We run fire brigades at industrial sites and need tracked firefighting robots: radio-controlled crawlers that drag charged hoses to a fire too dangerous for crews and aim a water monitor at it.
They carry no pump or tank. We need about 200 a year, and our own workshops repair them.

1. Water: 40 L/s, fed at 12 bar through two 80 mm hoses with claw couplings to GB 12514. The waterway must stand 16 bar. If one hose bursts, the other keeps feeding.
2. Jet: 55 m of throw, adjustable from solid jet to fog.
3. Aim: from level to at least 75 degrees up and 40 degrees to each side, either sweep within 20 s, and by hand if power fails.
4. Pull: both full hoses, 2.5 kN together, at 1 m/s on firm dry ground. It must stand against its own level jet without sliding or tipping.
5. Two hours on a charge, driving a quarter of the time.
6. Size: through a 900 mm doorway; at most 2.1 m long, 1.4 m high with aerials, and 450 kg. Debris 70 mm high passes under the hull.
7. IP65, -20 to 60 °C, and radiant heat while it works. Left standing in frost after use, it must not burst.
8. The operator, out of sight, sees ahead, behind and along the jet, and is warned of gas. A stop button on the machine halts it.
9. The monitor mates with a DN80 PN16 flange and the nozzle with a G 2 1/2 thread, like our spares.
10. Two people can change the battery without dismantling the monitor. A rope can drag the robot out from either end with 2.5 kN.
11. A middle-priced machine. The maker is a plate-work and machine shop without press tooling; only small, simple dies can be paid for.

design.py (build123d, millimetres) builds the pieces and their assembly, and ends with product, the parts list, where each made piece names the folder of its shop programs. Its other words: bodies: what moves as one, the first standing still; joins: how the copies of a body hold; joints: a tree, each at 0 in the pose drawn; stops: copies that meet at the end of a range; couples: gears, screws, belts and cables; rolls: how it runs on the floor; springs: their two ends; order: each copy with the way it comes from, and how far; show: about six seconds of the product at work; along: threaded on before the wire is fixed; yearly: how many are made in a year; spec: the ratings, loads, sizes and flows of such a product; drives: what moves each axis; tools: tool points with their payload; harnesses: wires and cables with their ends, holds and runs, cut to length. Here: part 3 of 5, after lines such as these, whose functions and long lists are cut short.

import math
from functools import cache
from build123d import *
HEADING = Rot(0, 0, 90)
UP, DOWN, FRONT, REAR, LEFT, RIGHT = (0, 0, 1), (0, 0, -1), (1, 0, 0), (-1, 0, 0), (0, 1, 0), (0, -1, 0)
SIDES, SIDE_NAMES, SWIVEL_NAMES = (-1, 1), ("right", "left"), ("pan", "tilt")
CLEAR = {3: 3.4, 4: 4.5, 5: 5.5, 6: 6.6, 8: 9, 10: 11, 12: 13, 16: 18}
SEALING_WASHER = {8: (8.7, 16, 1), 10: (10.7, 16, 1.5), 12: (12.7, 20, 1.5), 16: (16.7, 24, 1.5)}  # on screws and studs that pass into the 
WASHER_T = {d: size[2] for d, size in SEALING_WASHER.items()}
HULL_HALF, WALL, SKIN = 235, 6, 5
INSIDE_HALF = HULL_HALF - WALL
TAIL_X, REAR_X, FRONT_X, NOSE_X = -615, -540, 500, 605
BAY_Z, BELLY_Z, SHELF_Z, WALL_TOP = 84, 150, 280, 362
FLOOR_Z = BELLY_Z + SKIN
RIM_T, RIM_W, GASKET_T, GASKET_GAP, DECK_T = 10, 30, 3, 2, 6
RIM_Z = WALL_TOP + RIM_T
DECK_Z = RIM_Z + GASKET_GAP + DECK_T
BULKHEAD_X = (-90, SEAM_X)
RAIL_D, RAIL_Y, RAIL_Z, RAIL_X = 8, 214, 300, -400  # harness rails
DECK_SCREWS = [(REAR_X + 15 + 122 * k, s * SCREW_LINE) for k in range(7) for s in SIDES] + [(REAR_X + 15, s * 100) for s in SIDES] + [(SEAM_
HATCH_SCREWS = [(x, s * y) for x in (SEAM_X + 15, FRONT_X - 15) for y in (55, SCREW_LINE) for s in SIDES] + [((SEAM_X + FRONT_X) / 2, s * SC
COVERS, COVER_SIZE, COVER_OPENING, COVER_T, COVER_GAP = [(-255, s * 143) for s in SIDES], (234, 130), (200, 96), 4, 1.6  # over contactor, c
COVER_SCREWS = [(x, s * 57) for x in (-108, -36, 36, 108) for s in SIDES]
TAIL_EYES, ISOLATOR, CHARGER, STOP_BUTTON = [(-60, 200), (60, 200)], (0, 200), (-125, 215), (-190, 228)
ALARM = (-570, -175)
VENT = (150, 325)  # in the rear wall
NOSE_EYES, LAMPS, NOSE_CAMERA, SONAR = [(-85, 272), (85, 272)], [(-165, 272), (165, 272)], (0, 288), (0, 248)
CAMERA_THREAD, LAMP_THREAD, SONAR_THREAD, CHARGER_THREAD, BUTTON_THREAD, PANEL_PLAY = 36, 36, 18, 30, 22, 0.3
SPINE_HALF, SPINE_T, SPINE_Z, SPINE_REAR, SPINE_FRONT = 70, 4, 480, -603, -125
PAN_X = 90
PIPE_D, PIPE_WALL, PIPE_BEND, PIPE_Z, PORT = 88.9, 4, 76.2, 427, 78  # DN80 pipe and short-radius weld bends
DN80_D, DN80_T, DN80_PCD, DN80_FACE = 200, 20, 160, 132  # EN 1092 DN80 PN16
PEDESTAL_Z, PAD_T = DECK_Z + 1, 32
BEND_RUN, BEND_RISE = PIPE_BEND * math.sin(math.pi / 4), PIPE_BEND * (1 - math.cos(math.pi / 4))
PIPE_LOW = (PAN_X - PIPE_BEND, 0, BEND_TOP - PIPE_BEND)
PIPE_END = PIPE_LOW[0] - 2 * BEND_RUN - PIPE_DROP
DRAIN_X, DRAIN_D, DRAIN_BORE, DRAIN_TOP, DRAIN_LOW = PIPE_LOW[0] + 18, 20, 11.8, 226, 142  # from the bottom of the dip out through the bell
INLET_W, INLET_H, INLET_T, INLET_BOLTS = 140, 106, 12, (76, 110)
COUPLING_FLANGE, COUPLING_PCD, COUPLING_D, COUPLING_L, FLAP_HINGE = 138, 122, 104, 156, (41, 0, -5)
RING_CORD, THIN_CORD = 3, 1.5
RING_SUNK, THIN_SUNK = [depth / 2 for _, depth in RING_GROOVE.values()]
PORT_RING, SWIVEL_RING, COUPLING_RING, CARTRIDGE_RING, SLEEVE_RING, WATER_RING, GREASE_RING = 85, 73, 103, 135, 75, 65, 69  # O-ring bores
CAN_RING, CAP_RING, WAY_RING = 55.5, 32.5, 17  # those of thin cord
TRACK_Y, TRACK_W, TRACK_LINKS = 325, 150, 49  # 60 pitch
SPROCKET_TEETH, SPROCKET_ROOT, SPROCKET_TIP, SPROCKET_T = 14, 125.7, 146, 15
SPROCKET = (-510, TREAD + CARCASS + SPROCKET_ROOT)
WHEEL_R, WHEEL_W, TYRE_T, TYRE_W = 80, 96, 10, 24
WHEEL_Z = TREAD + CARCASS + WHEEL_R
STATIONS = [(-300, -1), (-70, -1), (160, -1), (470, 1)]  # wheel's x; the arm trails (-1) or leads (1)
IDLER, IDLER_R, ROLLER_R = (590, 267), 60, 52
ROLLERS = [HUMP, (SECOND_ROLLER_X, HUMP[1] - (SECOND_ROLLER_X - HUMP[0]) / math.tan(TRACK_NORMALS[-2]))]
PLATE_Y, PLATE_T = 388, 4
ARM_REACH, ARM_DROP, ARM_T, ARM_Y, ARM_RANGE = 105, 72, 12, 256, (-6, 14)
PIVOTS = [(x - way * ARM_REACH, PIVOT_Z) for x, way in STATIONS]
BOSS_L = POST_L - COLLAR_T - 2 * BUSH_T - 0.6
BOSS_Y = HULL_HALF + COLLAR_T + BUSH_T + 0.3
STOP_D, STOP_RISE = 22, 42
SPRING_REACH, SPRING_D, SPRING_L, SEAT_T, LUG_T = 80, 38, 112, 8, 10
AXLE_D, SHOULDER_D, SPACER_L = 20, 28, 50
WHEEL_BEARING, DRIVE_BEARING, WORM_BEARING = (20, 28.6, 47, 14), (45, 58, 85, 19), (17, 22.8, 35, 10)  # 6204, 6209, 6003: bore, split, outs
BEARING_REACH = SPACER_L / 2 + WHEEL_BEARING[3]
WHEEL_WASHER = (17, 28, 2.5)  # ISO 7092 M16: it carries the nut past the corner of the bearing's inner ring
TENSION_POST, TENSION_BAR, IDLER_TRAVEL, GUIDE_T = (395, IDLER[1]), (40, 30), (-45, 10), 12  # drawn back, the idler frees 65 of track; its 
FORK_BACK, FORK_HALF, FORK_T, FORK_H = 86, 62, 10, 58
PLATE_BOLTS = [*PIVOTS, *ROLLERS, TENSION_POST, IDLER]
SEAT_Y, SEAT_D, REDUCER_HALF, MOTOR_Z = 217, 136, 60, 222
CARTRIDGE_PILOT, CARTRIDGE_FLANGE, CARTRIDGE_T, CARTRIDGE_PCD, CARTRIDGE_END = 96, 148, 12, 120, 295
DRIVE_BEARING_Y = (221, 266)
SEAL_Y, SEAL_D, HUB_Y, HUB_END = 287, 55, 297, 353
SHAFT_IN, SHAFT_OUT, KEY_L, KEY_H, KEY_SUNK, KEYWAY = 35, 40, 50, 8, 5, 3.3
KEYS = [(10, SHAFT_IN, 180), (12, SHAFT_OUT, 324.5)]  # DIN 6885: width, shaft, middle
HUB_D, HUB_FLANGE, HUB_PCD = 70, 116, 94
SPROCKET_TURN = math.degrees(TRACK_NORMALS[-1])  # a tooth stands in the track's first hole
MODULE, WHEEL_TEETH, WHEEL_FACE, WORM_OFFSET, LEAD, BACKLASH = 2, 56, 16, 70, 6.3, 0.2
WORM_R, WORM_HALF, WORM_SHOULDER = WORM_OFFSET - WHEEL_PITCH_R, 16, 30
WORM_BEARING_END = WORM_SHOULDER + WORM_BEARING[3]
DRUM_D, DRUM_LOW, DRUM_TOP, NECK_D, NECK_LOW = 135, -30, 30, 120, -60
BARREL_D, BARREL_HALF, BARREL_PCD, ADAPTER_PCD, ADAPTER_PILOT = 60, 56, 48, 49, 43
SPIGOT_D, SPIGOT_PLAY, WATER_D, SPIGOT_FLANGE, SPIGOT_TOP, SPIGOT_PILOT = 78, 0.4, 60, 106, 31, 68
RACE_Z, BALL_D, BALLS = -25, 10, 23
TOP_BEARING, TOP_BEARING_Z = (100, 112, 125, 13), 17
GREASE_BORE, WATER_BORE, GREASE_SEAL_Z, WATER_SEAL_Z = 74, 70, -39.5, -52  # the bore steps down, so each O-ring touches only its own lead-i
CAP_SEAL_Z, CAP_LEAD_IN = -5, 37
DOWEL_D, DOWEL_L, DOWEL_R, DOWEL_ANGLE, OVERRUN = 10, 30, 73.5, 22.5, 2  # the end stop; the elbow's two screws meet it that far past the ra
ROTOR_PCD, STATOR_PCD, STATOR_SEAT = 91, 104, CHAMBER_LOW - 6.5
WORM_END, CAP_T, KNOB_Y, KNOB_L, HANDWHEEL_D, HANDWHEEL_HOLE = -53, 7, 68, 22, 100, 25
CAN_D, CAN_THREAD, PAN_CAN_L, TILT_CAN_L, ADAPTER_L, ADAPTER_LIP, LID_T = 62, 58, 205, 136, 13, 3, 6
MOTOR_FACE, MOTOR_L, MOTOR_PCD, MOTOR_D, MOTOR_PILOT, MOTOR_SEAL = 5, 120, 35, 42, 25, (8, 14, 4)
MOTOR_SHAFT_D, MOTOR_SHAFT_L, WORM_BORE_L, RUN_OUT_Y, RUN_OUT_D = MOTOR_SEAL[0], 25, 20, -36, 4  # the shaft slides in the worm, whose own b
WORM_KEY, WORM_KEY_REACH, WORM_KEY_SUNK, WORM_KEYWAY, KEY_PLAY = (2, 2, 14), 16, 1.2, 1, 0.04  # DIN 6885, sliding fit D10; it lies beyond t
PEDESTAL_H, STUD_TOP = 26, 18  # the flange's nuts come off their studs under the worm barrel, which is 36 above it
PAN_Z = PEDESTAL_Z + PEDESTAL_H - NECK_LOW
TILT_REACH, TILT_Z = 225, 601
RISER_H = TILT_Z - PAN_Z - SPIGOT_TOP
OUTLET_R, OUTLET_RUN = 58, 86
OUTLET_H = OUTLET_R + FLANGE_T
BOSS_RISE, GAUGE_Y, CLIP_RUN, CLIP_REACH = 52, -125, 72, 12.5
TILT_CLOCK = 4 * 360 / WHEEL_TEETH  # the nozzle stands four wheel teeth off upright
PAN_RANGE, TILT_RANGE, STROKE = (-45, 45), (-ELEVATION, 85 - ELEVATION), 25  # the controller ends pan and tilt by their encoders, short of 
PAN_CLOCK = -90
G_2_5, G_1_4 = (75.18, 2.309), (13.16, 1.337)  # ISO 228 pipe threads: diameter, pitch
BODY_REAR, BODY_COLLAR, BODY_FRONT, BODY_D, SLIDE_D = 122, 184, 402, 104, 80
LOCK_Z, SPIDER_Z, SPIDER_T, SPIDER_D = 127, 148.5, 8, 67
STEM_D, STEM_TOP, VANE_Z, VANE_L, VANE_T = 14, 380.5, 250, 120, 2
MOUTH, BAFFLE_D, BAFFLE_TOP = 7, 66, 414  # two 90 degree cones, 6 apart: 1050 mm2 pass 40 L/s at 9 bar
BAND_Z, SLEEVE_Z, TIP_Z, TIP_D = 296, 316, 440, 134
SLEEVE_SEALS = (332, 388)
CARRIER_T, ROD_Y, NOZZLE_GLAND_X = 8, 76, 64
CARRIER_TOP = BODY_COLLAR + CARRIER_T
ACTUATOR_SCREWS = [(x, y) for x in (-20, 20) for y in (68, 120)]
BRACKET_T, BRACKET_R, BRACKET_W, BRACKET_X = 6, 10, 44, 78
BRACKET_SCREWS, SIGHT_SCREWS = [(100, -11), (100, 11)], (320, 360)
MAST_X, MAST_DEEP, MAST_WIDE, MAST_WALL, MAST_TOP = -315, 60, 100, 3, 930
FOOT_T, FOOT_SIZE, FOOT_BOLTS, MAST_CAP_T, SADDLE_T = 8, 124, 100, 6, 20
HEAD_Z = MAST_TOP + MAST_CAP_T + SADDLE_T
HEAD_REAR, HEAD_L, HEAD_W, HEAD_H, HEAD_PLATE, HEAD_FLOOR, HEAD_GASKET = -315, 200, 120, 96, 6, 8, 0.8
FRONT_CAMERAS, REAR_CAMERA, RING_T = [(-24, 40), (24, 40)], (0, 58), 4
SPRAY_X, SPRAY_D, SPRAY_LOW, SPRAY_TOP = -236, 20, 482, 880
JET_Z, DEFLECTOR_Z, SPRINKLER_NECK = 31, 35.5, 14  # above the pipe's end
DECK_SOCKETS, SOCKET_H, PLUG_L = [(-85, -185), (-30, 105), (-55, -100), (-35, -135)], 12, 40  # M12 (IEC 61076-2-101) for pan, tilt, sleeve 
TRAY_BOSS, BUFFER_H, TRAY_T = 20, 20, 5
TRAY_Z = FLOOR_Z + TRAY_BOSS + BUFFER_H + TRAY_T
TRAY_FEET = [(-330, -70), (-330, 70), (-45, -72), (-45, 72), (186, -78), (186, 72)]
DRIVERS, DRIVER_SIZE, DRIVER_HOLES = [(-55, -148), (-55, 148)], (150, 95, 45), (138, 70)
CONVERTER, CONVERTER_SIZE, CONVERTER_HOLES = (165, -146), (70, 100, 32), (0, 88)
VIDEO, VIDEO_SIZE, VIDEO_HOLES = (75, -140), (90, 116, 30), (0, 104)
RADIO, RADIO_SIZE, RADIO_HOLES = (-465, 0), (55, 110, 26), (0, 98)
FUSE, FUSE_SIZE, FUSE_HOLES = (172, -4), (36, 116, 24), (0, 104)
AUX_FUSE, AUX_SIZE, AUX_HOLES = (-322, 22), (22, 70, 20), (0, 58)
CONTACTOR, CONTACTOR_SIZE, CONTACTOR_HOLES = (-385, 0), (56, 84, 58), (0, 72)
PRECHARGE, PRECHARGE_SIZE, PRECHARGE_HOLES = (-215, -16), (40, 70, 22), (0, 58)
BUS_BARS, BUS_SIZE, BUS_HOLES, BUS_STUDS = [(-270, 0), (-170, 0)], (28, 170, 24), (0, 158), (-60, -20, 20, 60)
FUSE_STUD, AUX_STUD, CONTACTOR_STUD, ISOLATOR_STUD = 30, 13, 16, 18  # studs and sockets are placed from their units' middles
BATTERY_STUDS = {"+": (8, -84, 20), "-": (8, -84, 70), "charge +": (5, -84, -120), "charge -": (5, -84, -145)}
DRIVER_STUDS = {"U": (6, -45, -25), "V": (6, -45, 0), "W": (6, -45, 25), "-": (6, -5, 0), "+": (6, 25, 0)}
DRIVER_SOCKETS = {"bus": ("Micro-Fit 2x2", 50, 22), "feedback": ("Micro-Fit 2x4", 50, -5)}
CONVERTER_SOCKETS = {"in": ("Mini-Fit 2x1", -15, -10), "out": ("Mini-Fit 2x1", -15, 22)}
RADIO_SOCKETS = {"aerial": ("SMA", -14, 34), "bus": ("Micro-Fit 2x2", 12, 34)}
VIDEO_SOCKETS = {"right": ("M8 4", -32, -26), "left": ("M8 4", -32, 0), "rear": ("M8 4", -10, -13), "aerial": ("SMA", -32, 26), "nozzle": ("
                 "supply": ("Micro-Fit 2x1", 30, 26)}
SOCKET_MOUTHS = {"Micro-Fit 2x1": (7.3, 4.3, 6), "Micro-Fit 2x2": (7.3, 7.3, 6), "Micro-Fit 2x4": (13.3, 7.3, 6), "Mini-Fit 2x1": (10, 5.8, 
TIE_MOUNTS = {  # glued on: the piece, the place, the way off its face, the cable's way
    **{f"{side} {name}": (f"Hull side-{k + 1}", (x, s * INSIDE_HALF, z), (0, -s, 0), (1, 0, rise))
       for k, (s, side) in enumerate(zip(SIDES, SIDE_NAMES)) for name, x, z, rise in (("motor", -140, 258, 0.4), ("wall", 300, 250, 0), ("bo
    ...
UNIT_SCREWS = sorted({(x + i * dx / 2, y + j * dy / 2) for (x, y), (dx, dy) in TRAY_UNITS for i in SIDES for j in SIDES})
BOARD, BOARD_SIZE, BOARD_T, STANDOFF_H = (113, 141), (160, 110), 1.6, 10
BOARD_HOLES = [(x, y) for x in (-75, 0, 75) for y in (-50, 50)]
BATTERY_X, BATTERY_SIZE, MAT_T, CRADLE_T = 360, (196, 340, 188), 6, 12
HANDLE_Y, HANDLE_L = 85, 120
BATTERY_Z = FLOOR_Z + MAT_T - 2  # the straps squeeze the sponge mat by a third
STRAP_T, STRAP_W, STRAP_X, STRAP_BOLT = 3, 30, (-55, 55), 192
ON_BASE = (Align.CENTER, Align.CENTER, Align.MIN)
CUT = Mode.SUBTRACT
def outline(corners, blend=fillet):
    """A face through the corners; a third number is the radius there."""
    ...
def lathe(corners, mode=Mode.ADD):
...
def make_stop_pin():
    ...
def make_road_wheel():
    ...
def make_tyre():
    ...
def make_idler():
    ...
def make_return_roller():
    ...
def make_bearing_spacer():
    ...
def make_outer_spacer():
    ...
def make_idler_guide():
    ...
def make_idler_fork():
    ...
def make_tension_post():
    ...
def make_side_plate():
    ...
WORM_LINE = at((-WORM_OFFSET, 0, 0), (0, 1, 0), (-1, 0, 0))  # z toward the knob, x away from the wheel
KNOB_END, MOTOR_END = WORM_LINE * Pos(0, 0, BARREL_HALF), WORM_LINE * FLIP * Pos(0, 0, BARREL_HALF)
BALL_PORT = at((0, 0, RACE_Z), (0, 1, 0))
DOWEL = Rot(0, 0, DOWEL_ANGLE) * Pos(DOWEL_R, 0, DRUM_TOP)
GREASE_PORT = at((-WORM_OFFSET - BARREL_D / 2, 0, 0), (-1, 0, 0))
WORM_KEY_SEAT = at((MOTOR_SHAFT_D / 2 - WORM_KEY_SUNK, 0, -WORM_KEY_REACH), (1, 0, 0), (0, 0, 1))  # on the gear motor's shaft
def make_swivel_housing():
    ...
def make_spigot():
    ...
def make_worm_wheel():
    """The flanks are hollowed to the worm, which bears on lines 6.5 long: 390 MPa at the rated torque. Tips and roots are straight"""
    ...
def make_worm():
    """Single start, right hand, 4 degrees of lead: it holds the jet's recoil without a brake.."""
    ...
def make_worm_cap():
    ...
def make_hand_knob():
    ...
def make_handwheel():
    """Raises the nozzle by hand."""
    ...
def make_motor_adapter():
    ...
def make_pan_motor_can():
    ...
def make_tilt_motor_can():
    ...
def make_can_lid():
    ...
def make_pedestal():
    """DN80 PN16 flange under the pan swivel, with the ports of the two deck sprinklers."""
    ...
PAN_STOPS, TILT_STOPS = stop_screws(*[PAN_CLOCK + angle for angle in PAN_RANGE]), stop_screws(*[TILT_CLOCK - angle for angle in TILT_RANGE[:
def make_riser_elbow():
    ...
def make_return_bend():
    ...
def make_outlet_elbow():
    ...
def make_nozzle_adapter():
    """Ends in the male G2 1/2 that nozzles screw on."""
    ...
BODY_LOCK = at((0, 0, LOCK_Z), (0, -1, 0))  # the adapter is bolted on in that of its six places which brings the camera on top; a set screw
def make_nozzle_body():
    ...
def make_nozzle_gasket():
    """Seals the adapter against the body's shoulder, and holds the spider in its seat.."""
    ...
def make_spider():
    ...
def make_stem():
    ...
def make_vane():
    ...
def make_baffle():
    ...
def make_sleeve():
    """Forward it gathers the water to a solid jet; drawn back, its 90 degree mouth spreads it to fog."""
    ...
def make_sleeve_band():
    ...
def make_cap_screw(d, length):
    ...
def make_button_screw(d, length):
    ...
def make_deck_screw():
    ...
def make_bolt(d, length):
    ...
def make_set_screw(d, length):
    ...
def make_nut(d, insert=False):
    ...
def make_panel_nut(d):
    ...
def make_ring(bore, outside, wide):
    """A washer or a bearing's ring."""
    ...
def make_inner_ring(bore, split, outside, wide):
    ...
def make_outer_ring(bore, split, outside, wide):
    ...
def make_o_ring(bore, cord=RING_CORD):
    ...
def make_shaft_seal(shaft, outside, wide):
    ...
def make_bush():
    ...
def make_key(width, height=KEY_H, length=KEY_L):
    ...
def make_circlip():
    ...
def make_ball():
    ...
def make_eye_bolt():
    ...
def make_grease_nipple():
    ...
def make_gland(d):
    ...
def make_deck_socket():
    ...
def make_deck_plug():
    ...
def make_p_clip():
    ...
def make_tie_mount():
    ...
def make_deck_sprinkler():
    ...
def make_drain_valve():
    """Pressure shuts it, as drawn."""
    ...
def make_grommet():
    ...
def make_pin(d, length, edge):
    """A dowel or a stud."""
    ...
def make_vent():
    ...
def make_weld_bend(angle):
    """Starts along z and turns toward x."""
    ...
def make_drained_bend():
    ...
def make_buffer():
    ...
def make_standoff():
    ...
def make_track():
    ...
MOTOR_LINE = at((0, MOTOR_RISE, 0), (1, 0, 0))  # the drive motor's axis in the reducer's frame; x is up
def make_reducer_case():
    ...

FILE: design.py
def make_reducer_output():  # hollow shaft and bevel wheel, without teeth
    with BuildPart() as output:
        rod(55, -55, 55)
        rod(120, -27.9, -11)
        rod(66, -11, 27.9)
        rod(SHAFT_IN, -55, 55, CUT)
        Box(SHAFT_IN / 2 + KEYWAY, KEYS[0][0], 110, align=(Align.MIN, Align.CENTER, Align.CENTER), mode=CUT)
    return output.part


def make_drive_stator():
    with BuildPart() as stator:
        lathe([(10.05, 85), (55, 85), (55, 265, 3), (10.05, 265), (10.05, 240), (29, 240), (29, 110), (10.05, 110)])
        with Locations((62, 0, 150)):
            Box(30, 70, 70)  # terminal box
    return stator.part


def make_drive_rotor():
    with BuildPart() as rotor:
        rod(20, 6, 325)
        rod(56, 110.2, 239.8)
    return rotor.part


def make_drive_brake():
    with BuildPart() as brake:
        lathe([(10.1, 265), (51.5, 265), (51.5, 276), (48, 276), (48, 284), (51.5, 284), (51.5, 308, 2), (10.1, 308)])
    return brake.part


def make_drive_encoder():
    with BuildPart() as encoder:
        lathe([(10.1, 308), (29, 308), (29, 335, 3), (0, 335), (0, 327), (10.1, 327)])
    return encoder.part


def make_gear_motor():
    r = MOTOR_D / 2
    with BuildPart() as motor:
        lathe([(4.05, -2.5), (MOTOR_PILOT / 2, -2.5), (MOTOR_PILOT / 2, 0), (r, 0, 0.4), (r, 46), (r - 0.1, 46), (r - 0.1, MOTOR_L - 14, 1), (16, MOTOR_L - 14), (16, MOTOR_L, 1), (0, MOTOR_L),
               (0, 7), (5.1, 7), (5.1, 5.8), (4.05, 5.8)])
        with Locations(*round_of(MOTOR_PCD, 4)):
            rod(3, 0, 7, CUT)
    return motor.part


def make_gear_motor_shaft():
    r = MOTOR_SHAFT_D / 2 - 0.01
    with BuildPart() as shaft:
        lathe([(0, -MOTOR_SHAFT_L), (r, -MOTOR_SHAFT_L, 0.4), (r, 5.9), (5, 5.9), (5, 6.9), (0, 6.9)])
        add(WORM_KEY_SEAT * make_key(*WORM_KEY), mode=CUT)
    return shaft.part


def make_actuator():
    with BuildPart() as actuator:
        with BuildSketch(Plane.XY.offset(CARRIER_TOP)):
            with Locations((0, 95)):
                RectangleRounded(62, 82, 14)
        extrude(amount=70)
        fillet(actuator.edges().group_by(Axis.Z)[-1], 5)
        with Locations((0, 112)):
            rod(42, CARRIER_TOP, BAND_Z)
        fillet(actuator.edges().group_by(Axis.Z)[-1], 6)
        with Locations((0, ROD_Y)):
            rod(20.2, 245 - STROKE, 250, CUT)
            rod(14.1, 250, 270, CUT)
        with Locations(*ACTUATOR_SCREWS):
            rod(5, CARRIER_TOP, CARRIER_TOP + 10, CUT)
    return actuator.part


def make_actuator_rod():
    with BuildPart() as ram:
        lathe([(0, 245), (10, 245), (10, 250), (7, 250), (7, BAND_Z, 0.5), (3, BAND_Z), (3, BAND_Z - 13), (0, BAND_Z - 13)])
    return ram.part


def make_coupling():
    """80 mm claw coupling for fire hose, flanged, with the lugs and pin of its check flap."""
    with BuildPart() as coupling:
        lathe([(33, 0), (COUPLING_FLANGE / 2, 0), (COUPLING_FLANGE / 2, 10, 1), (46, 10), (46, 26), (55, 30), (55, 56), (46, 60), (46, 72), (55, 76), (55, 108), (46, 112), (46, 120),
               (COUPLING_D / 2, 124), (COUPLING_D / 2, COUPLING_L, 1), (37, COUPLING_L), (33, 120)])
        with Locations(*round_of(110, 12, 15)):
            rod(9, 72, 112, CUT)  # grip flutes
        with Locations(*round_of(COUPLING_PCD, 6)):
            rod(CLEAR[6], 0, 10, CUT)
        for turn in (60, 240):
            revolve(Location((0, 0, COUPLING_L), turn) * (Plane.XZ * outline([(42, 0), (47, 0), (47, 8), (51, 8), (51, 14), (42, 14)])), Axis.Z, 50)
        with Locations(at(FLAP_HINGE, (0, 1, 0))):
            rod(4, -13, 13)
            with Locations((1, -1, -10.6), (1, -1, 10.6)):
                Box(7, 9, 4.8)
    return coupling.part


def make_check_flap():
    with BuildPart() as flap:
        rod(73, -4, 0)
        with Locations((34, 0, -5)):
            Box(14, 16, 6)
        with Locations(at(FLAP_HINGE, (0, 1, 0))):
            Cylinder(4, 16)
            Cylinder(2.05, 16, mode=CUT)
    return flap.part


def make_gauge():
    with BuildPart() as gauge:
        rod(G_1_4[0], -11, 0)
        Box(14, 14, 12, align=ON_BASE)
        with Locations(at((0, 0, 32), (-1, 0, 0))):
            rod(49, -10, 17.5)
            rod(39, 14, 15, CUT)
            rod(37, 15, 17.5, CUT)
    return gauge.part


def make_gauge_dial():
    with BuildPart() as dial:
        with Locations(at((0, 0, 32), (-1, 0, 0), (0, 0, 1))):
            rod(39, 14, 15)
            with Locations((0, 0, 15)):
                with PolarLocations(16, 9, -135, 270, endpoint=True):
                    Box(4, 0.8, 0.6, mode=CUT)
                with Locations(Rot(0, 0, -35) * Pos(5, 0)):
                    Box(18, 1.5, 1, align=ON_BASE)
    return dial.part


def rear_socket(kind, z):
    d, deep = SOCKET_MOUTHS[kind]
    rod(d, z, z + deep, CUT)


def panel_unit(thread, deep, bezel, high, window, plugged=True):
    """A round unit with a bezel in front of the panel, a recess in it, and a threaded body behind."""
    with BuildPart() as unit:
        lathe([(0, -deep), (thread / 2, -deep, 1), (thread / 2, 0), (bezel / 2, 0), (bezel / 2, high, 1.5), (window / 2, high), (window / 2, high - 3), (0, high - 3)])
        if plugged:
            rear_socket("M8 4", -deep)
    return unit.part


def make_camera():
    return panel_unit(CAMERA_THREAD, 44, 46, 8, 34)


def make_lamp():
    return panel_unit(LAMP_THREAD, 25, 76, 24, 64)


def make_sonar():
    return panel_unit(SONAR_THREAD, 45, 24, 6, 15)


def make_charge_socket():
    return panel_unit(CHARGER_THREAD, 16, 50, 28, 30, plugged=False)


def make_lens(d):
    with BuildPart() as lens:
        rod(d, 0, 2)
    return lens.part


def make_nozzle_camera():
    with BuildPart() as camera:
        lathe([(0, 295), (27, 295, 6), (27, 372), (22, 380), (22, 412, 2), (17, 412), (17, 408), (0, 408)])
        rear_socket("M8 4", 295)
        with Locations((-25, 0, sum(SIGHT_SCREWS) / 2)):
            Box(10, 26, 60)
        with Locations(*[at((-30, 0, z), (1, 0, 0)) for z in SIGHT_SCREWS]):
            rod(5, 0, 10, CUT)
    return camera.part


def make_stop_button():
    with BuildPart() as button:
        lathe([(0, -13), (BUTTON_THREAD / 2, -13), (BUTTON_THREAD / 2, 0), (14.75, 0), (14.75, 11, 1), (9, 11), (9, 18), (15, 18, 1), (15, 32, 5), (0, 32)])
    return button.part


def make_stop_contacts():
    with BuildPart() as contacts:
        with Locations((0, 0, -16)):
            Box(29.5, 29.5, 6)
        with Locations((0, 0, -28)):
            Box(38, 20, 18)
    return contacts.part


def make_isolator():
    with BuildPart() as isolator:
        with Locations((0, 0, -SKIN - 20)):
            Box(64, 56, 40)
        rod(BUTTON_THREAD, -SKIN, 10)
        with Locations((0, 0, 17)):
            Box(6, 20, 14)  # key
        with Locations(*[(s * ISOLATOR_STUD, 0) for s in SIDES]):
            rod(8, -SKIN - 54, -SKIN - 40)
    return isolator.part


def make_alarm():
    with BuildPart() as alarm:
        lathe([(0, -8), (8, -8), (8, 0), (22, 0), (22, 8), (21, 8), (21, 62), (22, 62), (22, 76, 3), (0, 76)])
        rear_socket("M8 4", -8)
    return alarm.part


def make_gas_detector():
    with BuildPart() as detector:
        lathe([(0, -4), (8, -4), (8, 0), (33, 0), (33, 8), (31, 10), (31, 62), (33, 62), (33, 76, 2), (0, 76)])
        with Locations(*round_of(62, 12, z=44)):
            Box(4, 4, 24, mode=CUT)  # gas slots
    return detector.part


def whip(length, coils):
    corners = [(0, -8), (8, -8), (8, 0), (13, 0), (13, 6, 2), (6, 12), (6, 105), (1.5, 115)]
    for z in coils:
        corners += [(1.5, z - 20), (5, z - 16), (5, z + 16), (1.5, z + 20)]
    with BuildPart() as aerial:
        lathe(corners + [(1.5, length - 10), (2.5, length - 9), (2.5, length), (0, length)])
        rear_socket("SMA", -8)
    return aerial.part


def make_command_aerial():
    return whip(700, (225, 495))


def make_video_aerial():
    return whip(875, (480,))


def tray_unit(size, holes, studs=(), sockets=(), fins=0):
    """A cased unit on a 3 mm foot, with terminal studs (d, x, y) and sockets on top, and cooling grooves in its sides."""
    (long, wide, high), (dx, dy) = size, holes
    with BuildPart() as unit:
        Box(long, wide, 3, align=ON_BASE)
        with BuildSketch():
            RectangleRounded(long - 24 * bool(dx), wide - 24 * (not dx), 4)
        extrude(amount=high)
        with Locations(*{(i * dx / 2, j * dy / 2) for i in SIDES for j in SIDES}):
            rod(CLEAR[4], 0, 3, CUT)
        for d, x, y in studs:
            with Locations((x, y)):
                rod(d, high, high + 12)
        for kind, x, y in sockets:
            *mouth, deep = SOCKET_MOUTHS[kind]
            with BuildSketch(Plane((x, y, high))):
                if len(mouth) == 1:
                    Circle(mouth[0] / 2)
                else:
                    Rectangle(*mouth)
            extrude(amount=-deep, mode=CUT)
        for k in range(fins):
            with Locations(*[(0, s * wide / 2, 10 + 7 * k) for s in SIDES]):
                Box(long, 8, 3, mode=CUT)
    return unit.part


def make_driver():
    return tray_unit(DRIVER_SIZE, DRIVER_HOLES, DRIVER_STUDS.values(), DRIVER_SOCKETS.values(), fins=5)


def make_converter():
    return tray_unit(CONVERTER_SIZE, CONVERTER_HOLES, sockets=CONVERTER_SOCKETS.values())


def make_video_transmitter():
    return tray_unit(VIDEO_SIZE, VIDEO_HOLES, sockets=VIDEO_SOCKETS.values())


def make_radio():
    return tray_unit(RADIO_SIZE, RADIO_HOLES, sockets=RADIO_SOCKETS.values())


def make_fuse():
    return tray_unit(FUSE_SIZE, FUSE_HOLES, [(8, 0, s * FUSE_STUD) for s in SIDES])


def make_auxiliary_fuse():
    return tray_unit(AUX_SIZE, AUX_HOLES, [(5, 0, s * AUX_STUD) for s in SIDES])


def make_contactor():
    return tray_unit(CONTACTOR_SIZE, CONTACTOR_HOLES, [(8, 0, s * CONTACTOR_STUD) for s in SIDES])


def make_precharge_relay():
    return tray_unit(PRECHARGE_SIZE, PRECHARGE_HOLES)


def make_bus_bar():
    return tray_unit(BUS_SIZE, BUS_HOLES, [(8, 0, y) for y in BUS_STUDS])


def make_battery():
    handle = swept(12, [(0, s * HANDLE_L / 2, z) for s in SIDES for z in (-2, 14)[::-s]], 10)
    with BuildPart() as battery:
        Box(*BATTERY_SIZE, align=ON_BASE)
        fillet(battery.edges(), 4)
        for d, x, y in BATTERY_STUDS.values():
            with Locations((x, y, BATTERY_SIZE[2])):
                rod(d, 0, 12)
        with Locations(*[(0, s * HANDLE_Y, BATTERY_SIZE[2]) for s in SIDES]):
            Box(64, HANDLE_L - 16, 2 * 24, mode=CUT)  # room for the fingers
            add(handle)
    return battery.part


# ---------------------------------------------------------------- Places

def placed(piece, places):
    return [HEADING * place * piece for place in places]


def upright(point, y=0, t=0, way=1):
    """A plate in the side view, its middle at y; way -1 turns it end for end."""
    return at((point[0], y + way * t / 2, point[1]), (0, -way, 0), (way, 0, 0))


def outboard(points, y):
    """At each point on the right side and then on the left, z pointing outboard."""
    return [at((x, s * y, z), (0, s, 0)) for s in SIDES for x, z in points]


def across(x, y=0, z=0, way=1):
    """z along the vehicle (way -1: backward), y up."""
    return at((x, y, z), (way, 0, 0), (0, way, 0))


def each(frames, *places):
    return [frame * place for frame in frames for place in places]


def up(z):
    return Pos(0, 0, z)


WHEELS = [(x, WHEEL_Z) for x, _ in STATIONS]
ARMS = [(s, pivot, way) for s in SIDES for pivot, (_, way) in zip(PIVOTS, STATIONS)]
SPRINGS = [Pos(x + way * SPRING_REACH, s * ARM_Y, z) for s, (x, z), way in ARMS]
END_STATIONS, MIDDLE_STATIONS = (0, 3, 4, 7), (1, 2, 5, 6)
SPOOLS = outboard(WHEELS, TRACK_Y) + outboard([IDLER], TRACK_Y) + outboard(ROLLERS, TRACK_Y)
TENSIONERS = [across(IDLER[0], s * TRACK_Y, IDLER[1]) for s in SIDES]
CARTRIDGES = outboard([SPROCKET], 0)
CARTRIDGE_SCREWS = each(CARTRIDGES, *round_of(CARTRIDGE_PCD, 6, z=HULL_HALF + CARTRIDGE_T))
POST_NUTS, POST_BOLTS = [each(outboard(posts, INSIDE_HALF), FLIP) for posts in (PIVOTS + ROLLERS, [TENSION_POST])]
RIM_SCREWS = [Pos(place) for place in DECK_SCREWS + HATCH_SCREWS]
COVER_SEATS, DECK_PORTS = [[Pos(*place, DECK_Z) for place in places] for places in (COVERS, DECK_SOCKETS)]
BOSSES = [at((x, s * BOSS_Y, z), (0, s, 0), DOWN) for s, (x, z), _ in ARMS]
FLANGE_STUDS = each([Pos(PAN_X, 0, PEDESTAL_Z + DN80_T)], *round_of(DN80_PCD, 8))
SHAFTS = [frame * Rot(0, 0, -s * SPROCKET_TURN) for s, frame in zip(SIDES, CARTRIDGES)]
REDUCERS = [upright(SPROCKET, s * (SEAT_Y - REDUCER_HALF)) for s in SIDES]
INLET = at((TAIL_X, 0, PIPE_Z), (-1, 0, 0), (0, 0, 1))
COUPLINGS = each([INLET], *Y_FACES)
TILT_POINT = (PAN_X + TILT_REACH, 0, TILT_Z)
SWIVELS = [Pos(PAN_X, 0, PAN_Z), at(TILT_POINT, (0, 1, 0), (0, 0, 1)) * up(-OUTLET_H - SPIGOT_TOP)]
PAN_ROTOR, TILT_ROTOR = ROTORS = [SWIVELS[0] * Rot(0, 0, PAN_CLOCK), SWIVELS[1] * Rot(0, 0, TILT_CLOCK)]
LIDS = [swivel * MOTOR_END * up(ADAPTER_LIP + length) for swivel, length in zip(SWIVELS, (PAN_CAN_L, TILT_CAN_L))]
LOOP = Pos(PAN_X, 0, TILT_Z)
CLIP = PAN_ROTOR * Pos(CLIP_RUN - CLIP_REACH, 0, SPIGOT_TOP + RISER_H + BOSS_RISE)
NOZZLE = Pos(TILT_POINT) * Rot(0, TILT_CLOCK, 0) * Rot(0, 0, 180)
MAST_SCREWS = each([Pos(MAST_X, 0)], *GridLocations(FOOT_BOLTS, FOOT_BOLTS, 2, 2))
HEAD_BACK, HEAD_FRONT = across(HEAD_REAR, 0, HEAD_Z, -1), across(HEAD_REAR + HEAD_L, 0, HEAD_Z)
CAMERAS = [*each([HEAD_FRONT], *map(Pos, FRONT_CAMERAS)), HEAD_BACK * Pos(*REAR_CAMERA, RING_T), across(NOSE_X, *NOSE_CAMERA)]
CAMERA_PANELS = (HEAD_PLATE, HEAD_PLATE, HEAD_PLATE + RING_T, SKIN)
SIGHT, NOZZLE_GLAND = NOZZLE * Pos(BRACKET_X + 30, 0), NOZZLE * Pos(NOZZLE_GLAND_X, 0, BODY_COLLAR) * FLIP
HEADLAMPS = [across(NOSE_X, *place) for place in LAMPS]
MOUNTS = {name: at(*place) for name, (_, *place) in TIE_MOUNTS.items()}
EYES = [across(TAIL_X, *place, -1) for place in TAIL_EYES] + [across(NOSE_X, *place) for place in NOSE_EYES]

if __name__ == "__main__":
    assembly = Compound(children=[
        *placed(make_hull_side(), [upright((0, 0), s * (HULL_HALF - WALL / 2), WALL) for s in SIDES]),  # Hull side
        HEADING * upright((0, 0)) * make_belly(),  # Belly-1
        HEADING * upright((0, 0)) * make_nose(),  # Nose-1
        HEADING * upright((0, 0)) * make_tail(),  # Tail-1
        HEADING * across(REAR_X, 0, SHELF_Z) * make_rear_wall(),  # Rear wall-1
        HEADING * up(SHELF_Z) * make_inlet_pillar(),  # Inlet pillar-1
        *placed(make_bulkhead(), [across(x - SKIN / 2) for x in BULKHEAD_X]),  # Bulkhead
        *placed(make_harness_rail(), [across(RAIL_X, s * RAIL_Y, RAIL_Z) for s in SIDES]),  # Harness rail
        HEADING * up(WALL_TOP) * make_rim(),  # Rim-1
        *placed(make_drive_seat(), outboard([SPROCKET], SEAT_Y)),  # Drive seat
        *placed(make_spring_lug(), [spring * up(SPRING_L + SEAT_T) * Rot(0, 0, 90 - 90 * s) for spring, (s, _, _) in zip(SPRINGS, ARMS)]),  # Spring lug
        *placed(make_stop_pin(), outboard([(x, z + STOP_RISE) for x, z in PIVOTS], INSIDE_HALF)),  # Stop pin
        *placed(make_idler_guide(), outboard([IDLER], HULL_HALF)),  # Idler guide
        *placed(make_tray_boss(), [Pos(*place, FLOOR_Z) for place in TRAY_FEET]),  # Tray boss
        HEADING * Pos(BATTERY_X, 0, FLOOR_Z) * make_battery_cradle(),  # Battery cradle-1
        HEADING * Pos(DRAIN_X, 0, BELLY_Z) * make_drain_guard(),  # Drain guard-1
        HEADING * Pos(DRAIN_X, 0, BELLY_Z) * make_grommet(),  # Drain grommet-1
        *placed(make_eye_bolt(), each(EYES, Rot(0, 0, 90))),  # Towing eye
        *placed(make_ring(*SEALING_WASHER[12]), each(EYES, up(-SKIN) * FLIP)),  # Eye washer
        *placed(make_nut(12), each(EYES, up(-SKIN - WASHER_T[12]) * FLIP)),  # Eye nut
        HEADING * across(REAR_X, *VENT, -1) * make_vent(),  # Vent-1
        *placed(make_tie_mount(), MOUNTS.values()),  # Tie mount

        *placed(make_reducer_case(), REDUCERS),  # Reducer case
        *placed(make_reducer_output(), each(REDUCERS, Rot(0, 0, SPROCKET_TURN))),  # Reducer output
        *placed(make_drive_stator(), each(REDUCERS, MOTOR_LINE)),  # Drive motor stator
        *placed(make_drive_rotor(), each(REDUCERS, MOTOR_LINE)),  # Drive motor rotor
        *placed(make_drive_brake(), each(REDUCERS, MOTOR_LINE)),  # Drive brake
        *placed(make_drive_encoder(), each(REDUCERS, MOTOR_LINE)),  # Drive encoder
        *placed(make_cartridge(), CARTRIDGES),  # Cartridge
        *placed(make_o_ring(CARTRIDGE_RING), each(CARTRIDGES, up(HULL_HALF + RING_SUNK))),  # Cartridge O-ring
        *placed(make_ring(*SEALING_WASHER[10]), CARTRIDGE_SCREWS),  # Cartridge washer
        *placed(make_cap_screw(10, 45), each(CARTRIDGE_SCREWS, up(WASHER_T[10]))),  # Cartridge screw
        *placed(make_inner_ring(*DRIVE_BEARING), each(CARTRIDGES, *map(up, DRIVE_BEARING_Y))),  # Drive bearing inner
        *placed(make_outer_ring(*DRIVE_BEARING), each(CARTRIDGES, *map(up, DRIVE_BEARING_Y))),  # Drive bearing outer
        *placed(make_shaft_seal(SEAL_D, DRIVE_BEARING[2], 8), each(CARTRIDGES, up(SEAL_Y))),  # Drive seal
        *placed(make_drive_shaft(), SHAFTS),  # Drive shaft
        *placed(make_circlip(), each(SHAFTS, up(DRIVE_BEARING_Y[0] - 2))),  # Circlip
        *placed(make_key(KEYS[0][0]), each(SHAFTS, at((SHAFT_IN / 2 - KEY_SUNK, 0, KEYS[0][2]), (1, 0, 0), (0, 0, 1)))),  # Reducer key
        *placed(make_key(KEYS[1][0]), each(SHAFTS, at((SHAFT_OUT / 2 - KEY_SUNK, 0, KEYS[1][2]), (1, 0, 0), (0, 0, 1)))),  # Hub key
        *placed(make_sprocket_hub(), SHAFTS),  # Sprocket hub
        *placed(make_sprocket(), each(SHAFTS, up(TRACK_Y - SPROCKET_T / 2))),  # Sprocket
        *placed(make_bolt(10, 25), each(SHAFTS, *round_of(HUB_PCD, 6, 30, TRACK_Y + SPROCKET_T / 2))),  # Sprocket bolt
        *placed(make_hub_cap(), each(SHAFTS, up(HUB_END))),  # Hub cap
        *placed(make_bolt(12, 25), each(SHAFTS, up(HUB_END + 6))),  # Hub bolt

        *placed(make_pivot_post(), outboard(PIVOTS, HULL_HALF)),  # Pivot post
        *placed(make_roller_post(), outboard(ROLLERS, HULL_HALF)),  # Roller post
        *placed(make_ring(*SEALING_WASHER[16]), POST_NUTS),  # Stud washer
        *placed(make_nut(16), each(POST_NUTS, up(WASHER_T[16]))),  # Post nut
        *placed(make_swing_arm(), [upright(pivot, s * ARM_Y, ARM_T, way) for s, pivot, way in ARMS]),  # Swing arm
        *placed(make_arm_boss(), BOSSES),  # Arm boss
        *placed(make_bush(), each(outboard(PIVOTS, BOSS_Y), up(0), up(BOSS_L) * FLIP)),  # Arm bush
        *placed(make_wheel_axle(), outboard(WHEELS, 0)),  # Wheel axle
        *placed(make_ring(*WHEEL_WASHER), outboard(WHEELS, TRACK_Y + BEARING_REACH)),  # Wheel washer
        *placed(make_nut(16, True), outboard(WHEELS, TRACK_Y + BEARING_REACH + WHEEL_WASHER[2])),  # Wheel nut
        *placed(make_spring_seat(), each(SPRINGS, up(-SEAT_T), up(SPRING_L + SEAT_T) * FLIP)),  # Spring seat
        *placed(make_end_spring(), [SPRINGS[k] for k in END_STATIONS]),  # End spring
        *placed(make_middle_spring(), [SPRINGS[k] for k in MIDDLE_STATIONS]),  # Middle spring
        *placed(make_cap_screw(8, 25), each(SPRINGS, up(SPRING_L + SEAT_T + LUG_T))),  # Seat screw
        *placed(make_road_wheel(), SPOOLS[:8]),  # Road wheel
        *placed(make_tyre(), each(SPOOLS[:8], *[up(s * (WHEEL_W - TYRE_W) / 2) for s in SIDES])),  # Tyre
        *placed(make_idler(), SPOOLS[8:10]),  # Idler
        *placed(make_return_roller(), SPOOLS[10:]),  # Return roller
        *placed(make_inner_ring(*WHEEL_BEARING), each(SPOOLS, up(-BEARING_REACH), up(SPACER_L / 2))),  # Wheel bearing inner
        *placed(make_outer_ring(*WHEEL_BEARING), each(SPOOLS, up(-BEARING_REACH), up(SPACER_L / 2))),  # Wheel bearing outer
        *placed(make_bearing_spacer(), each(SPOOLS, up(-SPACER_L / 2))),  # Bearing spacer
        *placed(make_outer_spacer(), each(SPOOLS[8:], up(BEARING_REACH))),  # Outer spacer
        *placed(make_idler_axle(), outboard([IDLER], HULL_HALF)),  # Idler axle
        *placed(make_idler_fork(), [Pos(IDLER[0], s * TRACK_Y, IDLER[1]) for s in SIDES]),  # Idler fork
        *placed(make_tension_post(), outboard([TENSION_POST], HULL_HALF)),  # Tension post
        *placed(make_ring(*SEALING_WASHER[10]), POST_BOLTS),  # Post washer
        *placed(make_bolt(10, 25), each(POST_BOLTS, up(WASHER_T[10]))),  # Post bolt
        *placed(make_bolt(16, 160), each(TENSIONERS, up(FORK_T - FORK_BACK))),  # Tension screw
        *placed(make_nut(16), each(TENSIONERS, up(-FORK_BACK) * FLIP, up(TENSION_POST[0] - IDLER[0] + TENSION_BAR[0] / 2), up(TENSION_POST[0] - IDLER[0] - TENSION_BAR[0] / 2) * FLIP)),  # Tension nut
        *placed(make_track(), [upright((0, 0), s * TRACK_Y) for s in SIDES]),  # Track
        *placed(make_side_plate(), [upright((0, 0), s * (PLATE_Y + PLATE_T / 2), PLATE_T) for s in SIDES]),  # Side plate
        *placed(make_ring(10.5, 20, 2), outboard(PLATE_BOLTS, PLATE_Y + PLATE_T)),  # Plate washer
        *placed(make_bolt(10, 25), outboard(PLATE_BOLTS, PLATE_Y + PLATE_T + 2)),  # Plate bolt

        *placed(make_buffer(), [Pos(*place, FLOOR_Z + TRAY_BOSS) for place in TRAY_FEET]),  # Tray buffer
        HEADING * up(TRAY_Z - TRAY_T) * make_tray(),  # Tray-1
        *placed(make_cap_screw(6, 10), [Pos(*place, TRAY_Z) for place in TRAY_FEET]),  # Tray screw
        *placed(make_driver(), [Pos(*place, TRAY_Z) for place in DRIVERS]),  # Motor driver
        HEADING * Pos(*CONVERTER, TRAY_Z) * make_converter(),  # Converter-1
        HEADING * Pos(*VIDEO, TRAY_Z) * make_video_transmitter(),  # Video transmitter-1
        HEADING * Pos(*RADIO, TRAY_Z) * make_radio(),  # Command radio-1
        HEADING * Pos(*FUSE, TRAY_Z) * make_fuse(),  # Main fuse-1
        HEADING * Pos(*AUX_FUSE, TRAY_Z) * make_auxiliary_fuse(),  # Auxiliary fuse-1
        HEADING * Pos(*CONTACTOR, TRAY_Z) * make_contactor(),  # Contactor-1
        HEADING * Pos(*PRECHARGE, TRAY_Z) * make_precharge_relay(),  # Precharge relay-1
        *placed(make_bus_bar(), [Pos(*place, TRAY_Z) for place in BUS_BARS]),  # Bus bar
        *placed(make_cap_screw(4, 10), [Pos(*place, TRAY_Z + 3) for place in UNIT_SCREWS]),  # Unit screw
        *placed(make_standoff(), each([Pos(*BOARD, TRAY_Z)], *map(Pos, BOARD_HOLES))),  # Standoff
        HEADING * Pos(*BOARD, TRAY_Z + STANDOFF_H) * make_control_board(),  # Control board-1
        *placed(make_cap_screw(3, 6), each([Pos(*BOARD, TRAY_Z + STANDOFF_H + BOARD_T)], *map(Pos, BOARD_HOLES))),  # Board screw
        HEADING * Pos(BATTERY_X, 0, FLOOR_Z) * make_battery_mat(),  # Battery mat-1
        HEADING * Pos(BATTERY_X, 0, BATTERY_Z) * make_battery(),  # Battery-1
        *placed(make_battery_strap(), [across(BATTERY_X + x) for x in STRAP_X]),  # Battery strap
        *placed(make_cap_screw(8, 12), [Pos(BATTERY_X + x, s * STRAP_BOLT, FLOOR_Z + CRADLE_T + STRAP_T) for x in STRAP_X for s in SIDES]),  # Strap screw
        HEADING * across(TAIL_X, *STOP_BUTTON, -1) * make_stop_button(),  # Emergency stop button-1
        HEADING * across(TAIL_X, *STOP_BUTTON, -1) * make_stop_contacts(),  # Emergency stop contacts-1
        HEADING * across(TAIL_X, *ISOLATOR, -1) * make_isolator(),  # Isolator switch-1
        *placed(make_panel_nut(BUTTON_THREAD), [across(TAIL_X + SKIN, *STOP_BUTTON), across(TAIL_X, *ISOLATOR, -1)]),  # Switch nut
        HEADING * across(TAIL_X, *CHARGER, -1) * make_charge_socket(),  # Charge socket-1
        HEADING * across(TAIL_X + SKIN, *CHARGER) * make_panel_nut(CHARGER_THREAD),  # Socket nut-1
        HEADING * Pos(*ALARM, SHELF_Z) * make_alarm(),  # Alarm-1
        *placed(make_lamp(), HEADLAMPS),  # Headlamp
        *placed(make_lens(64), each(HEADLAMPS, up(21))),  # Headlamp lens
        HEADING * across(NOSE_X, *SONAR) * make_sonar(),  # Obstacle sensor-1
        HEADING * across(NOSE_X - SKIN, *SONAR, -1) * make_panel_nut(SONAR_THREAD),  # Sensor nut-1
        *placed(make_camera(), CAMERAS),  # Camera
        *placed(make_lens(34), each(CAMERAS, up(5))),  # Camera window
        *placed(make_panel_nut(CAMERA_THREAD), [frame * up(-t) * FLIP for frame, t in zip(CAMERAS + HEADLAMPS, (*CAMERA_PANELS, SKIN, SKIN))]),  # Panel nut

        HEADING * up(RIM_Z - (GASKET_T - GASKET_GAP) / 2) * make_deck_gasket(),  # Deck gasket-1
        HEADING * up(DECK_Z - DECK_T) * make_deck(),  # Deck-1
        HEADING * up(DECK_Z - DECK_T) * make_hatch(),  # Hatch-1
        *placed(make_ring(9, 16, GASKET_GAP), each(RIM_SCREWS, up(RIM_Z))),  # Deck spacer
        *placed(make_deck_screw(), each(RIM_SCREWS, up(DECK_Z + WASHER_T[8]))),  # Deck screw
        *placed(make_cover_gasket(), each(COVER_SEATS, up(COVER_GAP / 2 - 1))),  # Cover gasket
        *placed(make_service_cover(), each(COVER_SEATS, up(COVER_GAP))),  # Service cover
        *placed(make_button_screw(5, 12), each(each(COVER_SEATS, up(COVER_GAP + COVER_T)), *map(Pos, COVER_SCREWS))),  # Cover screw
        HEADING * across(0) * make_spine(),  # Spine-1
        HEADING * at((SPINE_FRONT - SPINE_T, 0, SPINE_Z - SPINE_T), (-1, 0, -1), (0, 1, 0)) * make_spine_front(),  # Spine front-1
        *placed(make_mast_boss(), each(MAST_SCREWS, up(SPINE_Z - SPINE_T))),  # Mast boss
        HEADING * across(0, 0, PIPE_Z) * make_main_pipe(),  # Main pipe-1
        *placed(make_weld_bend(45), [at(PIPE_LOW, (-1, 0, 0), (0, 0, 1)), at((PIPE_END, 0, PIPE_Z), (1, 0, 0), (0, 0, -1))]),  # Half bend
        HEADING * at((PIPE_END + BEND_RUN, 0, PIPE_Z - BEND_RISE), (1, 0, -1), (0, 1, 0)) * make_down_pipe(),  # Down pipe-1
        HEADING * at(PIPE_LOW, (1, 0, 0), (0, 0, 1)) * make_drained_bend(),  # Quarter bend-1
        HEADING * Pos(DRAIN_X, 0) * make_drain_pipe(),  # Drain pipe-1
        *placed(make_drain_valve(), [*each([INLET], *Y_DRAINS), Pos(DRAIN_X, 0, DRAIN_LOW) * FLIP]),  # Drain valve
        HEADING * Pos(PAN_X, 0, DECK_Z - DECK_T) * make_pipe_flange(),  # Pipe flange-1
        HEADING * INLET * up(-INLET_T) * make_inlet_flange(),  # Inlet flange-1
        HEADING * INLET * make_y_inlet(),  # Y inlet-1
        *placed(make_bolt(10, 25), each([INLET * up(INLET_T)], *GridLocations(*INLET_BOLTS, 2, 2))),  # Inlet bolt
        *placed(make_o_ring(PORT_RING), each([INLET * FLIP, Pos(PAN_X, 0, PEDESTAL_Z), *each(SWIVELS, up(NECK_LOW) * FLIP)], up(-RING_SUNK))),  # Port O-ring
        *placed(make_coupling(), COUPLINGS),  # Hose coupling
        *placed(make_check_flap(), COUPLINGS),  # Check flap
        *placed(make_o_ring(COUPLING_RING), each(COUPLINGS, up(-RING_SUNK))),  # Coupling O-ring
        *placed(make_cap_screw(6, 20), each(COUPLINGS, *round_of(COUPLING_PCD, 6, z=10))),  # Coupling screw
        *placed(make_coupling_guard(), each(COUPLINGS, up(COUPLING_L - 12))),  # Coupling guard
        HEADING * Pos(SPRAY_X, 0, PIPE_Z + PIPE_D / 2) * make_branch_socket(),  # Branch socket-1
        HEADING * Pos(SPRAY_X, 0, SPRAY_LOW) * make_spray_pipe(),  # Spray pipe-1
        HEADING * Pos(SPRAY_X, 0, SPRAY_TOP) * make_head_sprinkler(),  # Head sprinkler-1
        HEADING * Pos(SPRAY_X, 0, SPRAY_TOP + DEFLECTOR_Z) * make_spray_deflector(),  # Spray deflector-1
        *placed(make_deck_sprinkler(), each(sprinkler_lines(), up(DN80_D / 2))),  # Deck sprinkler

        HEADING * Pos(PAN_X, 0, PEDESTAL_Z) * make_pedestal(),  # Pedestal-1
        *placed(make_pin(16, -65, 0.6), each(FLANGE_STUDS, up(STUD_TOP))),  # Pedestal stud
        *placed(make_ring(17, 30, 3), FLANGE_STUDS),  # Pedestal washer
        *placed(make_nut(16), each(FLANGE_STUDS, up(3) * Rot(0, 0, 30))),  # Pedestal nut
        *placed(make_swivel_housing(), SWIVELS),  # Swivel housing
        *placed(make_cap_screw(6, 50), each(SWIVELS, *round_of(STATOR_PCD, 6, z=STATOR_SEAT))),  # Housing screw
        *placed(make_spigot(), ROTORS),  # Spigot
        *placed(make_inner_ring(*TOP_BEARING), each(ROTORS, up(TOP_BEARING_Z))),  # Top bearing inner
        *placed(make_outer_ring(*TOP_BEARING), each(SWIVELS, up(TOP_BEARING_Z))),  # Top bearing outer
        *placed(make_pin(DOWEL_D, DOWEL_L, 1), each(SWIVELS, DOWEL * up(-DOWEL_L / 2))),  # Stop dowel
        *placed(make_cap_screw(8, 10), each([PAN_ROTOR * up(SPIGOT_TOP)], *PAN_STOPS) + each([TILT_ROTOR * up(SPIGOT_TOP)], *TILT_STOPS)),  # Stop screw
        *placed(make_o_ring(WATER_RING), each(ROTORS, up(WATER_SEAL_Z))),  # Water O-ring
        *placed(make_o_ring(GREASE_RING), each(ROTORS, up(GREASE_SEAL_Z))),  # Grease O-ring
        *placed(make_worm_wheel(), ROTORS),  # Worm wheel
        *placed(make_cap_screw(6, 45), each(each(ROTORS, *round_of(ROTOR_PCD, 6, 30, -WHEEL_FACE / 2)), FLIP)),  # Wheel screw
        *placed(make_o_ring(SWIVEL_RING), [*each(ROTORS, up(SPIGOT_TOP + RING_SUNK)), NOZZLE * up(OUTLET_RUN - RING_SUNK)]),  # Swivel O-ring
        *placed(make_ball(), each(SWIVELS, *round_of(SPIGOT_D, BALLS, 90, RACE_Z))),  # Swivel ball
        *placed(make_set_screw(12, 20), each(SWIVELS, BALL_PORT * up((SPIGOT_D + BALL_D) / 2 + 20.1))),  # Ball plug
        *placed(make_worm(), each(SWIVELS, WORM_LINE)),  # Worm
        *placed(make_inner_ring(*WORM_BEARING), each(SWIVELS, WORM_LINE * up(-WORM_BEARING_END), WORM_LINE * up(WORM_SHOULDER))),  # Worm bearing inner
        *placed(make_outer_ring(*WORM_BEARING), each(SWIVELS, WORM_LINE * up(-WORM_BEARING_END), WORM_LINE * up(WORM_SHOULDER))),  # Worm bearing outer
        *placed(make_worm_cap(), each(SWIVELS, KNOB_END)),  # Worm cap
        *placed(make_o_ring(CAP_RING, THIN_CORD), each(SWIVELS, KNOB_END * up(CAP_SEAL_Z))),  # Cap O-ring
        *placed(make_shaft_seal(12, 22, 7), each(SWIVELS, KNOB_END)),  # Worm seal
        *placed(make_cap_screw(4, 16), each(each(SWIVELS, KNOB_END), *round_of(BARREL_PCD, 4, 45, CAP_T))),  # Cap screw
        HEADING * SWIVELS[0] * WORM_LINE * up(KNOB_Y) * make_hand_knob(),  # Hand knob-1
        HEADING * SWIVELS[1] * WORM_LINE * up(KNOB_Y) * make_handwheel(),  # Handwheel-1
        *placed(make_set_screw(4, 6), each(SWIVELS, WORM_LINE * at((11, 0, KNOB_Y + 5), (1, 0, 0)))),  # Set screw
        *placed(make_grease_nipple(), each(SWIVELS, GREASE_PORT) + each(BOSSES, BOSS_NIPPLE)),  # Grease nipple
        *placed(make_motor_adapter(), each(SWIVELS, MOTOR_END)),  # Motor adapter
        *placed(make_o_ring(CAN_RING, THIN_CORD), each(SWIVELS, MOTOR_END * up(THIN_SUNK))),  # Adapter O-ring
        *placed(make_cap_screw(3, 20), each(each(SWIVELS, MOTOR_END), *round_of(ADAPTER_PCD, 4, 45, ADAPTER_L))),  # Adapter screw
        *placed(make_shaft_seal(*MOTOR_SEAL), each(SWIVELS, MOTOR_END * up(-2))),  # Motor seal
        *placed(make_gear_motor(), each(SWIVELS, MOTOR_END * up(MOTOR_FACE))),  # Gear motor
        *placed(make_gear_motor_shaft(), each(SWIVELS, MOTOR_END * up(MOTOR_FACE))),  # Gear motor shaft
        *placed(make_key(*WORM_KEY), each(SWIVELS, MOTOR_END * up(MOTOR_FACE) * WORM_KEY_SEAT)),  # Worm key
        *placed(make_cap_screw(3, 10), each(each(each(SWIVELS, MOTOR_END), *round_of(MOTOR_PCD, 4, z=1.2)), FLIP)),  # Motor screw
        HEADING * SWIVELS[0] * MOTOR_END * up(ADAPTER_LIP) * make_pan_motor_can(),  # Pan motor can-1
        HEADING * SWIVELS[1] * MOTOR_END * up(ADAPTER_LIP) * make_tilt_motor_can(),  # Tilt motor can-1
        *placed(make_can_lid(), each(LIDS, FLIP)),  # Can lid
        *placed(make_o_ring(CAN_RING, THIN_CORD), each(SWIVELS, MOTOR_END * up(ADAPTER_LIP + 1.5)) + each(LIDS, up(-1.5))),  # Can O-ring
        *placed(make_gland(12), each(LIDS, up(LID_T))),  # Small gland
        HEADING * NOZZLE_GLAND * make_gland(16),  # Large gland-1
        *placed(make_deck_socket(), DECK_PORTS[:2]),  # Motor socket
        HEADING * DECK_PORTS[2] * make_deck_socket(),  # Sleeve socket-1
        HEADING * DECK_PORTS[3] * make_deck_socket(),  # Camera socket-1
        *placed(make_deck_plug(), each(DECK_PORTS[:2], up(SOCKET_H))),  # Motor plug
        HEADING * DECK_PORTS[2] * up(SOCKET_H) * make_deck_plug(),  # Sleeve plug-1
        HEADING * DECK_PORTS[3] * up(SOCKET_H) * make_deck_plug(),  # Camera plug-1
        HEADING * PAN_ROTOR * up(SPIGOT_TOP) * make_riser_elbow(),  # Riser elbow-1
        HEADING * LOOP * make_return_bend(),  # Return bend-1
        HEADING * LOOP * Pos(0, GAUGE_Y, BOSS_RISE) * make_gauge(),  # Pressure gauge-1
        HEADING * LOOP * Pos(0, GAUGE_Y, BOSS_RISE) * make_gauge_dial(),  # Gauge dial-1
        HEADING * CLIP * make_p_clip(),  # Cable clip-1
        HEADING * CLIP * Pos(CLIP_REACH, 0, 1.8) * make_cap_screw(5, 8),  # Clip screw-1
        HEADING * TILT_ROTOR * up(SPIGOT_TOP) * make_outlet_elbow(),  # Outlet elbow-1

        HEADING * NOZZLE * make_nozzle_adapter(),  # Nozzle adapter-1
        *placed(make_cap_screw(6, 20), each([NOZZLE], *round_of(ROTOR_PCD, 6, 30, OUTLET_RUN + 11))),  # Outlet screw
        HEADING * NOZZLE * make_nozzle_body(),  # Nozzle body-1
        HEADING * NOZZLE * BODY_LOCK * up(51.5) * make_set_screw(6, 16),  # Lock screw-1
        HEADING * NOZZLE * up(SPIDER_Z - 2.75) * make_nozzle_gasket(),  # Nozzle gasket-1
        HEADING * NOZZLE * up(SPIDER_Z) * make_spider(),  # Spider-1
        HEADING * NOZZLE * make_stem(),  # Stem-1

        *placed(make_vane(), each(each([NOZZLE], *round_of(0, 3)), upright((0, VANE_Z), 0, VANE_T))),  # Vane
        HEADING * NOZZLE * make_baffle(),  # Baffle-1
        HEADING * NOZZLE * up(BAFFLE_TOP) * make_cap_screw(8, 45),  # Baffle screw-1
        *placed(make_o_ring(SLEEVE_RING), each([NOZZLE], *map(up, SLEEVE_SEALS))),  # Sleeve O-ring
        HEADING * NOZZLE * make_sleeve(),  # Sleeve-1
        HEADING * NOZZLE * up(BAND_Z) * make_sleeve_band(),  # Sleeve band-1
        *placed(make_cap_screw(4, 30), each(each([NOZZLE], *round_of(ROTOR_PCD, 4, 45, BAND_Z)), FLIP)),  # Band screw
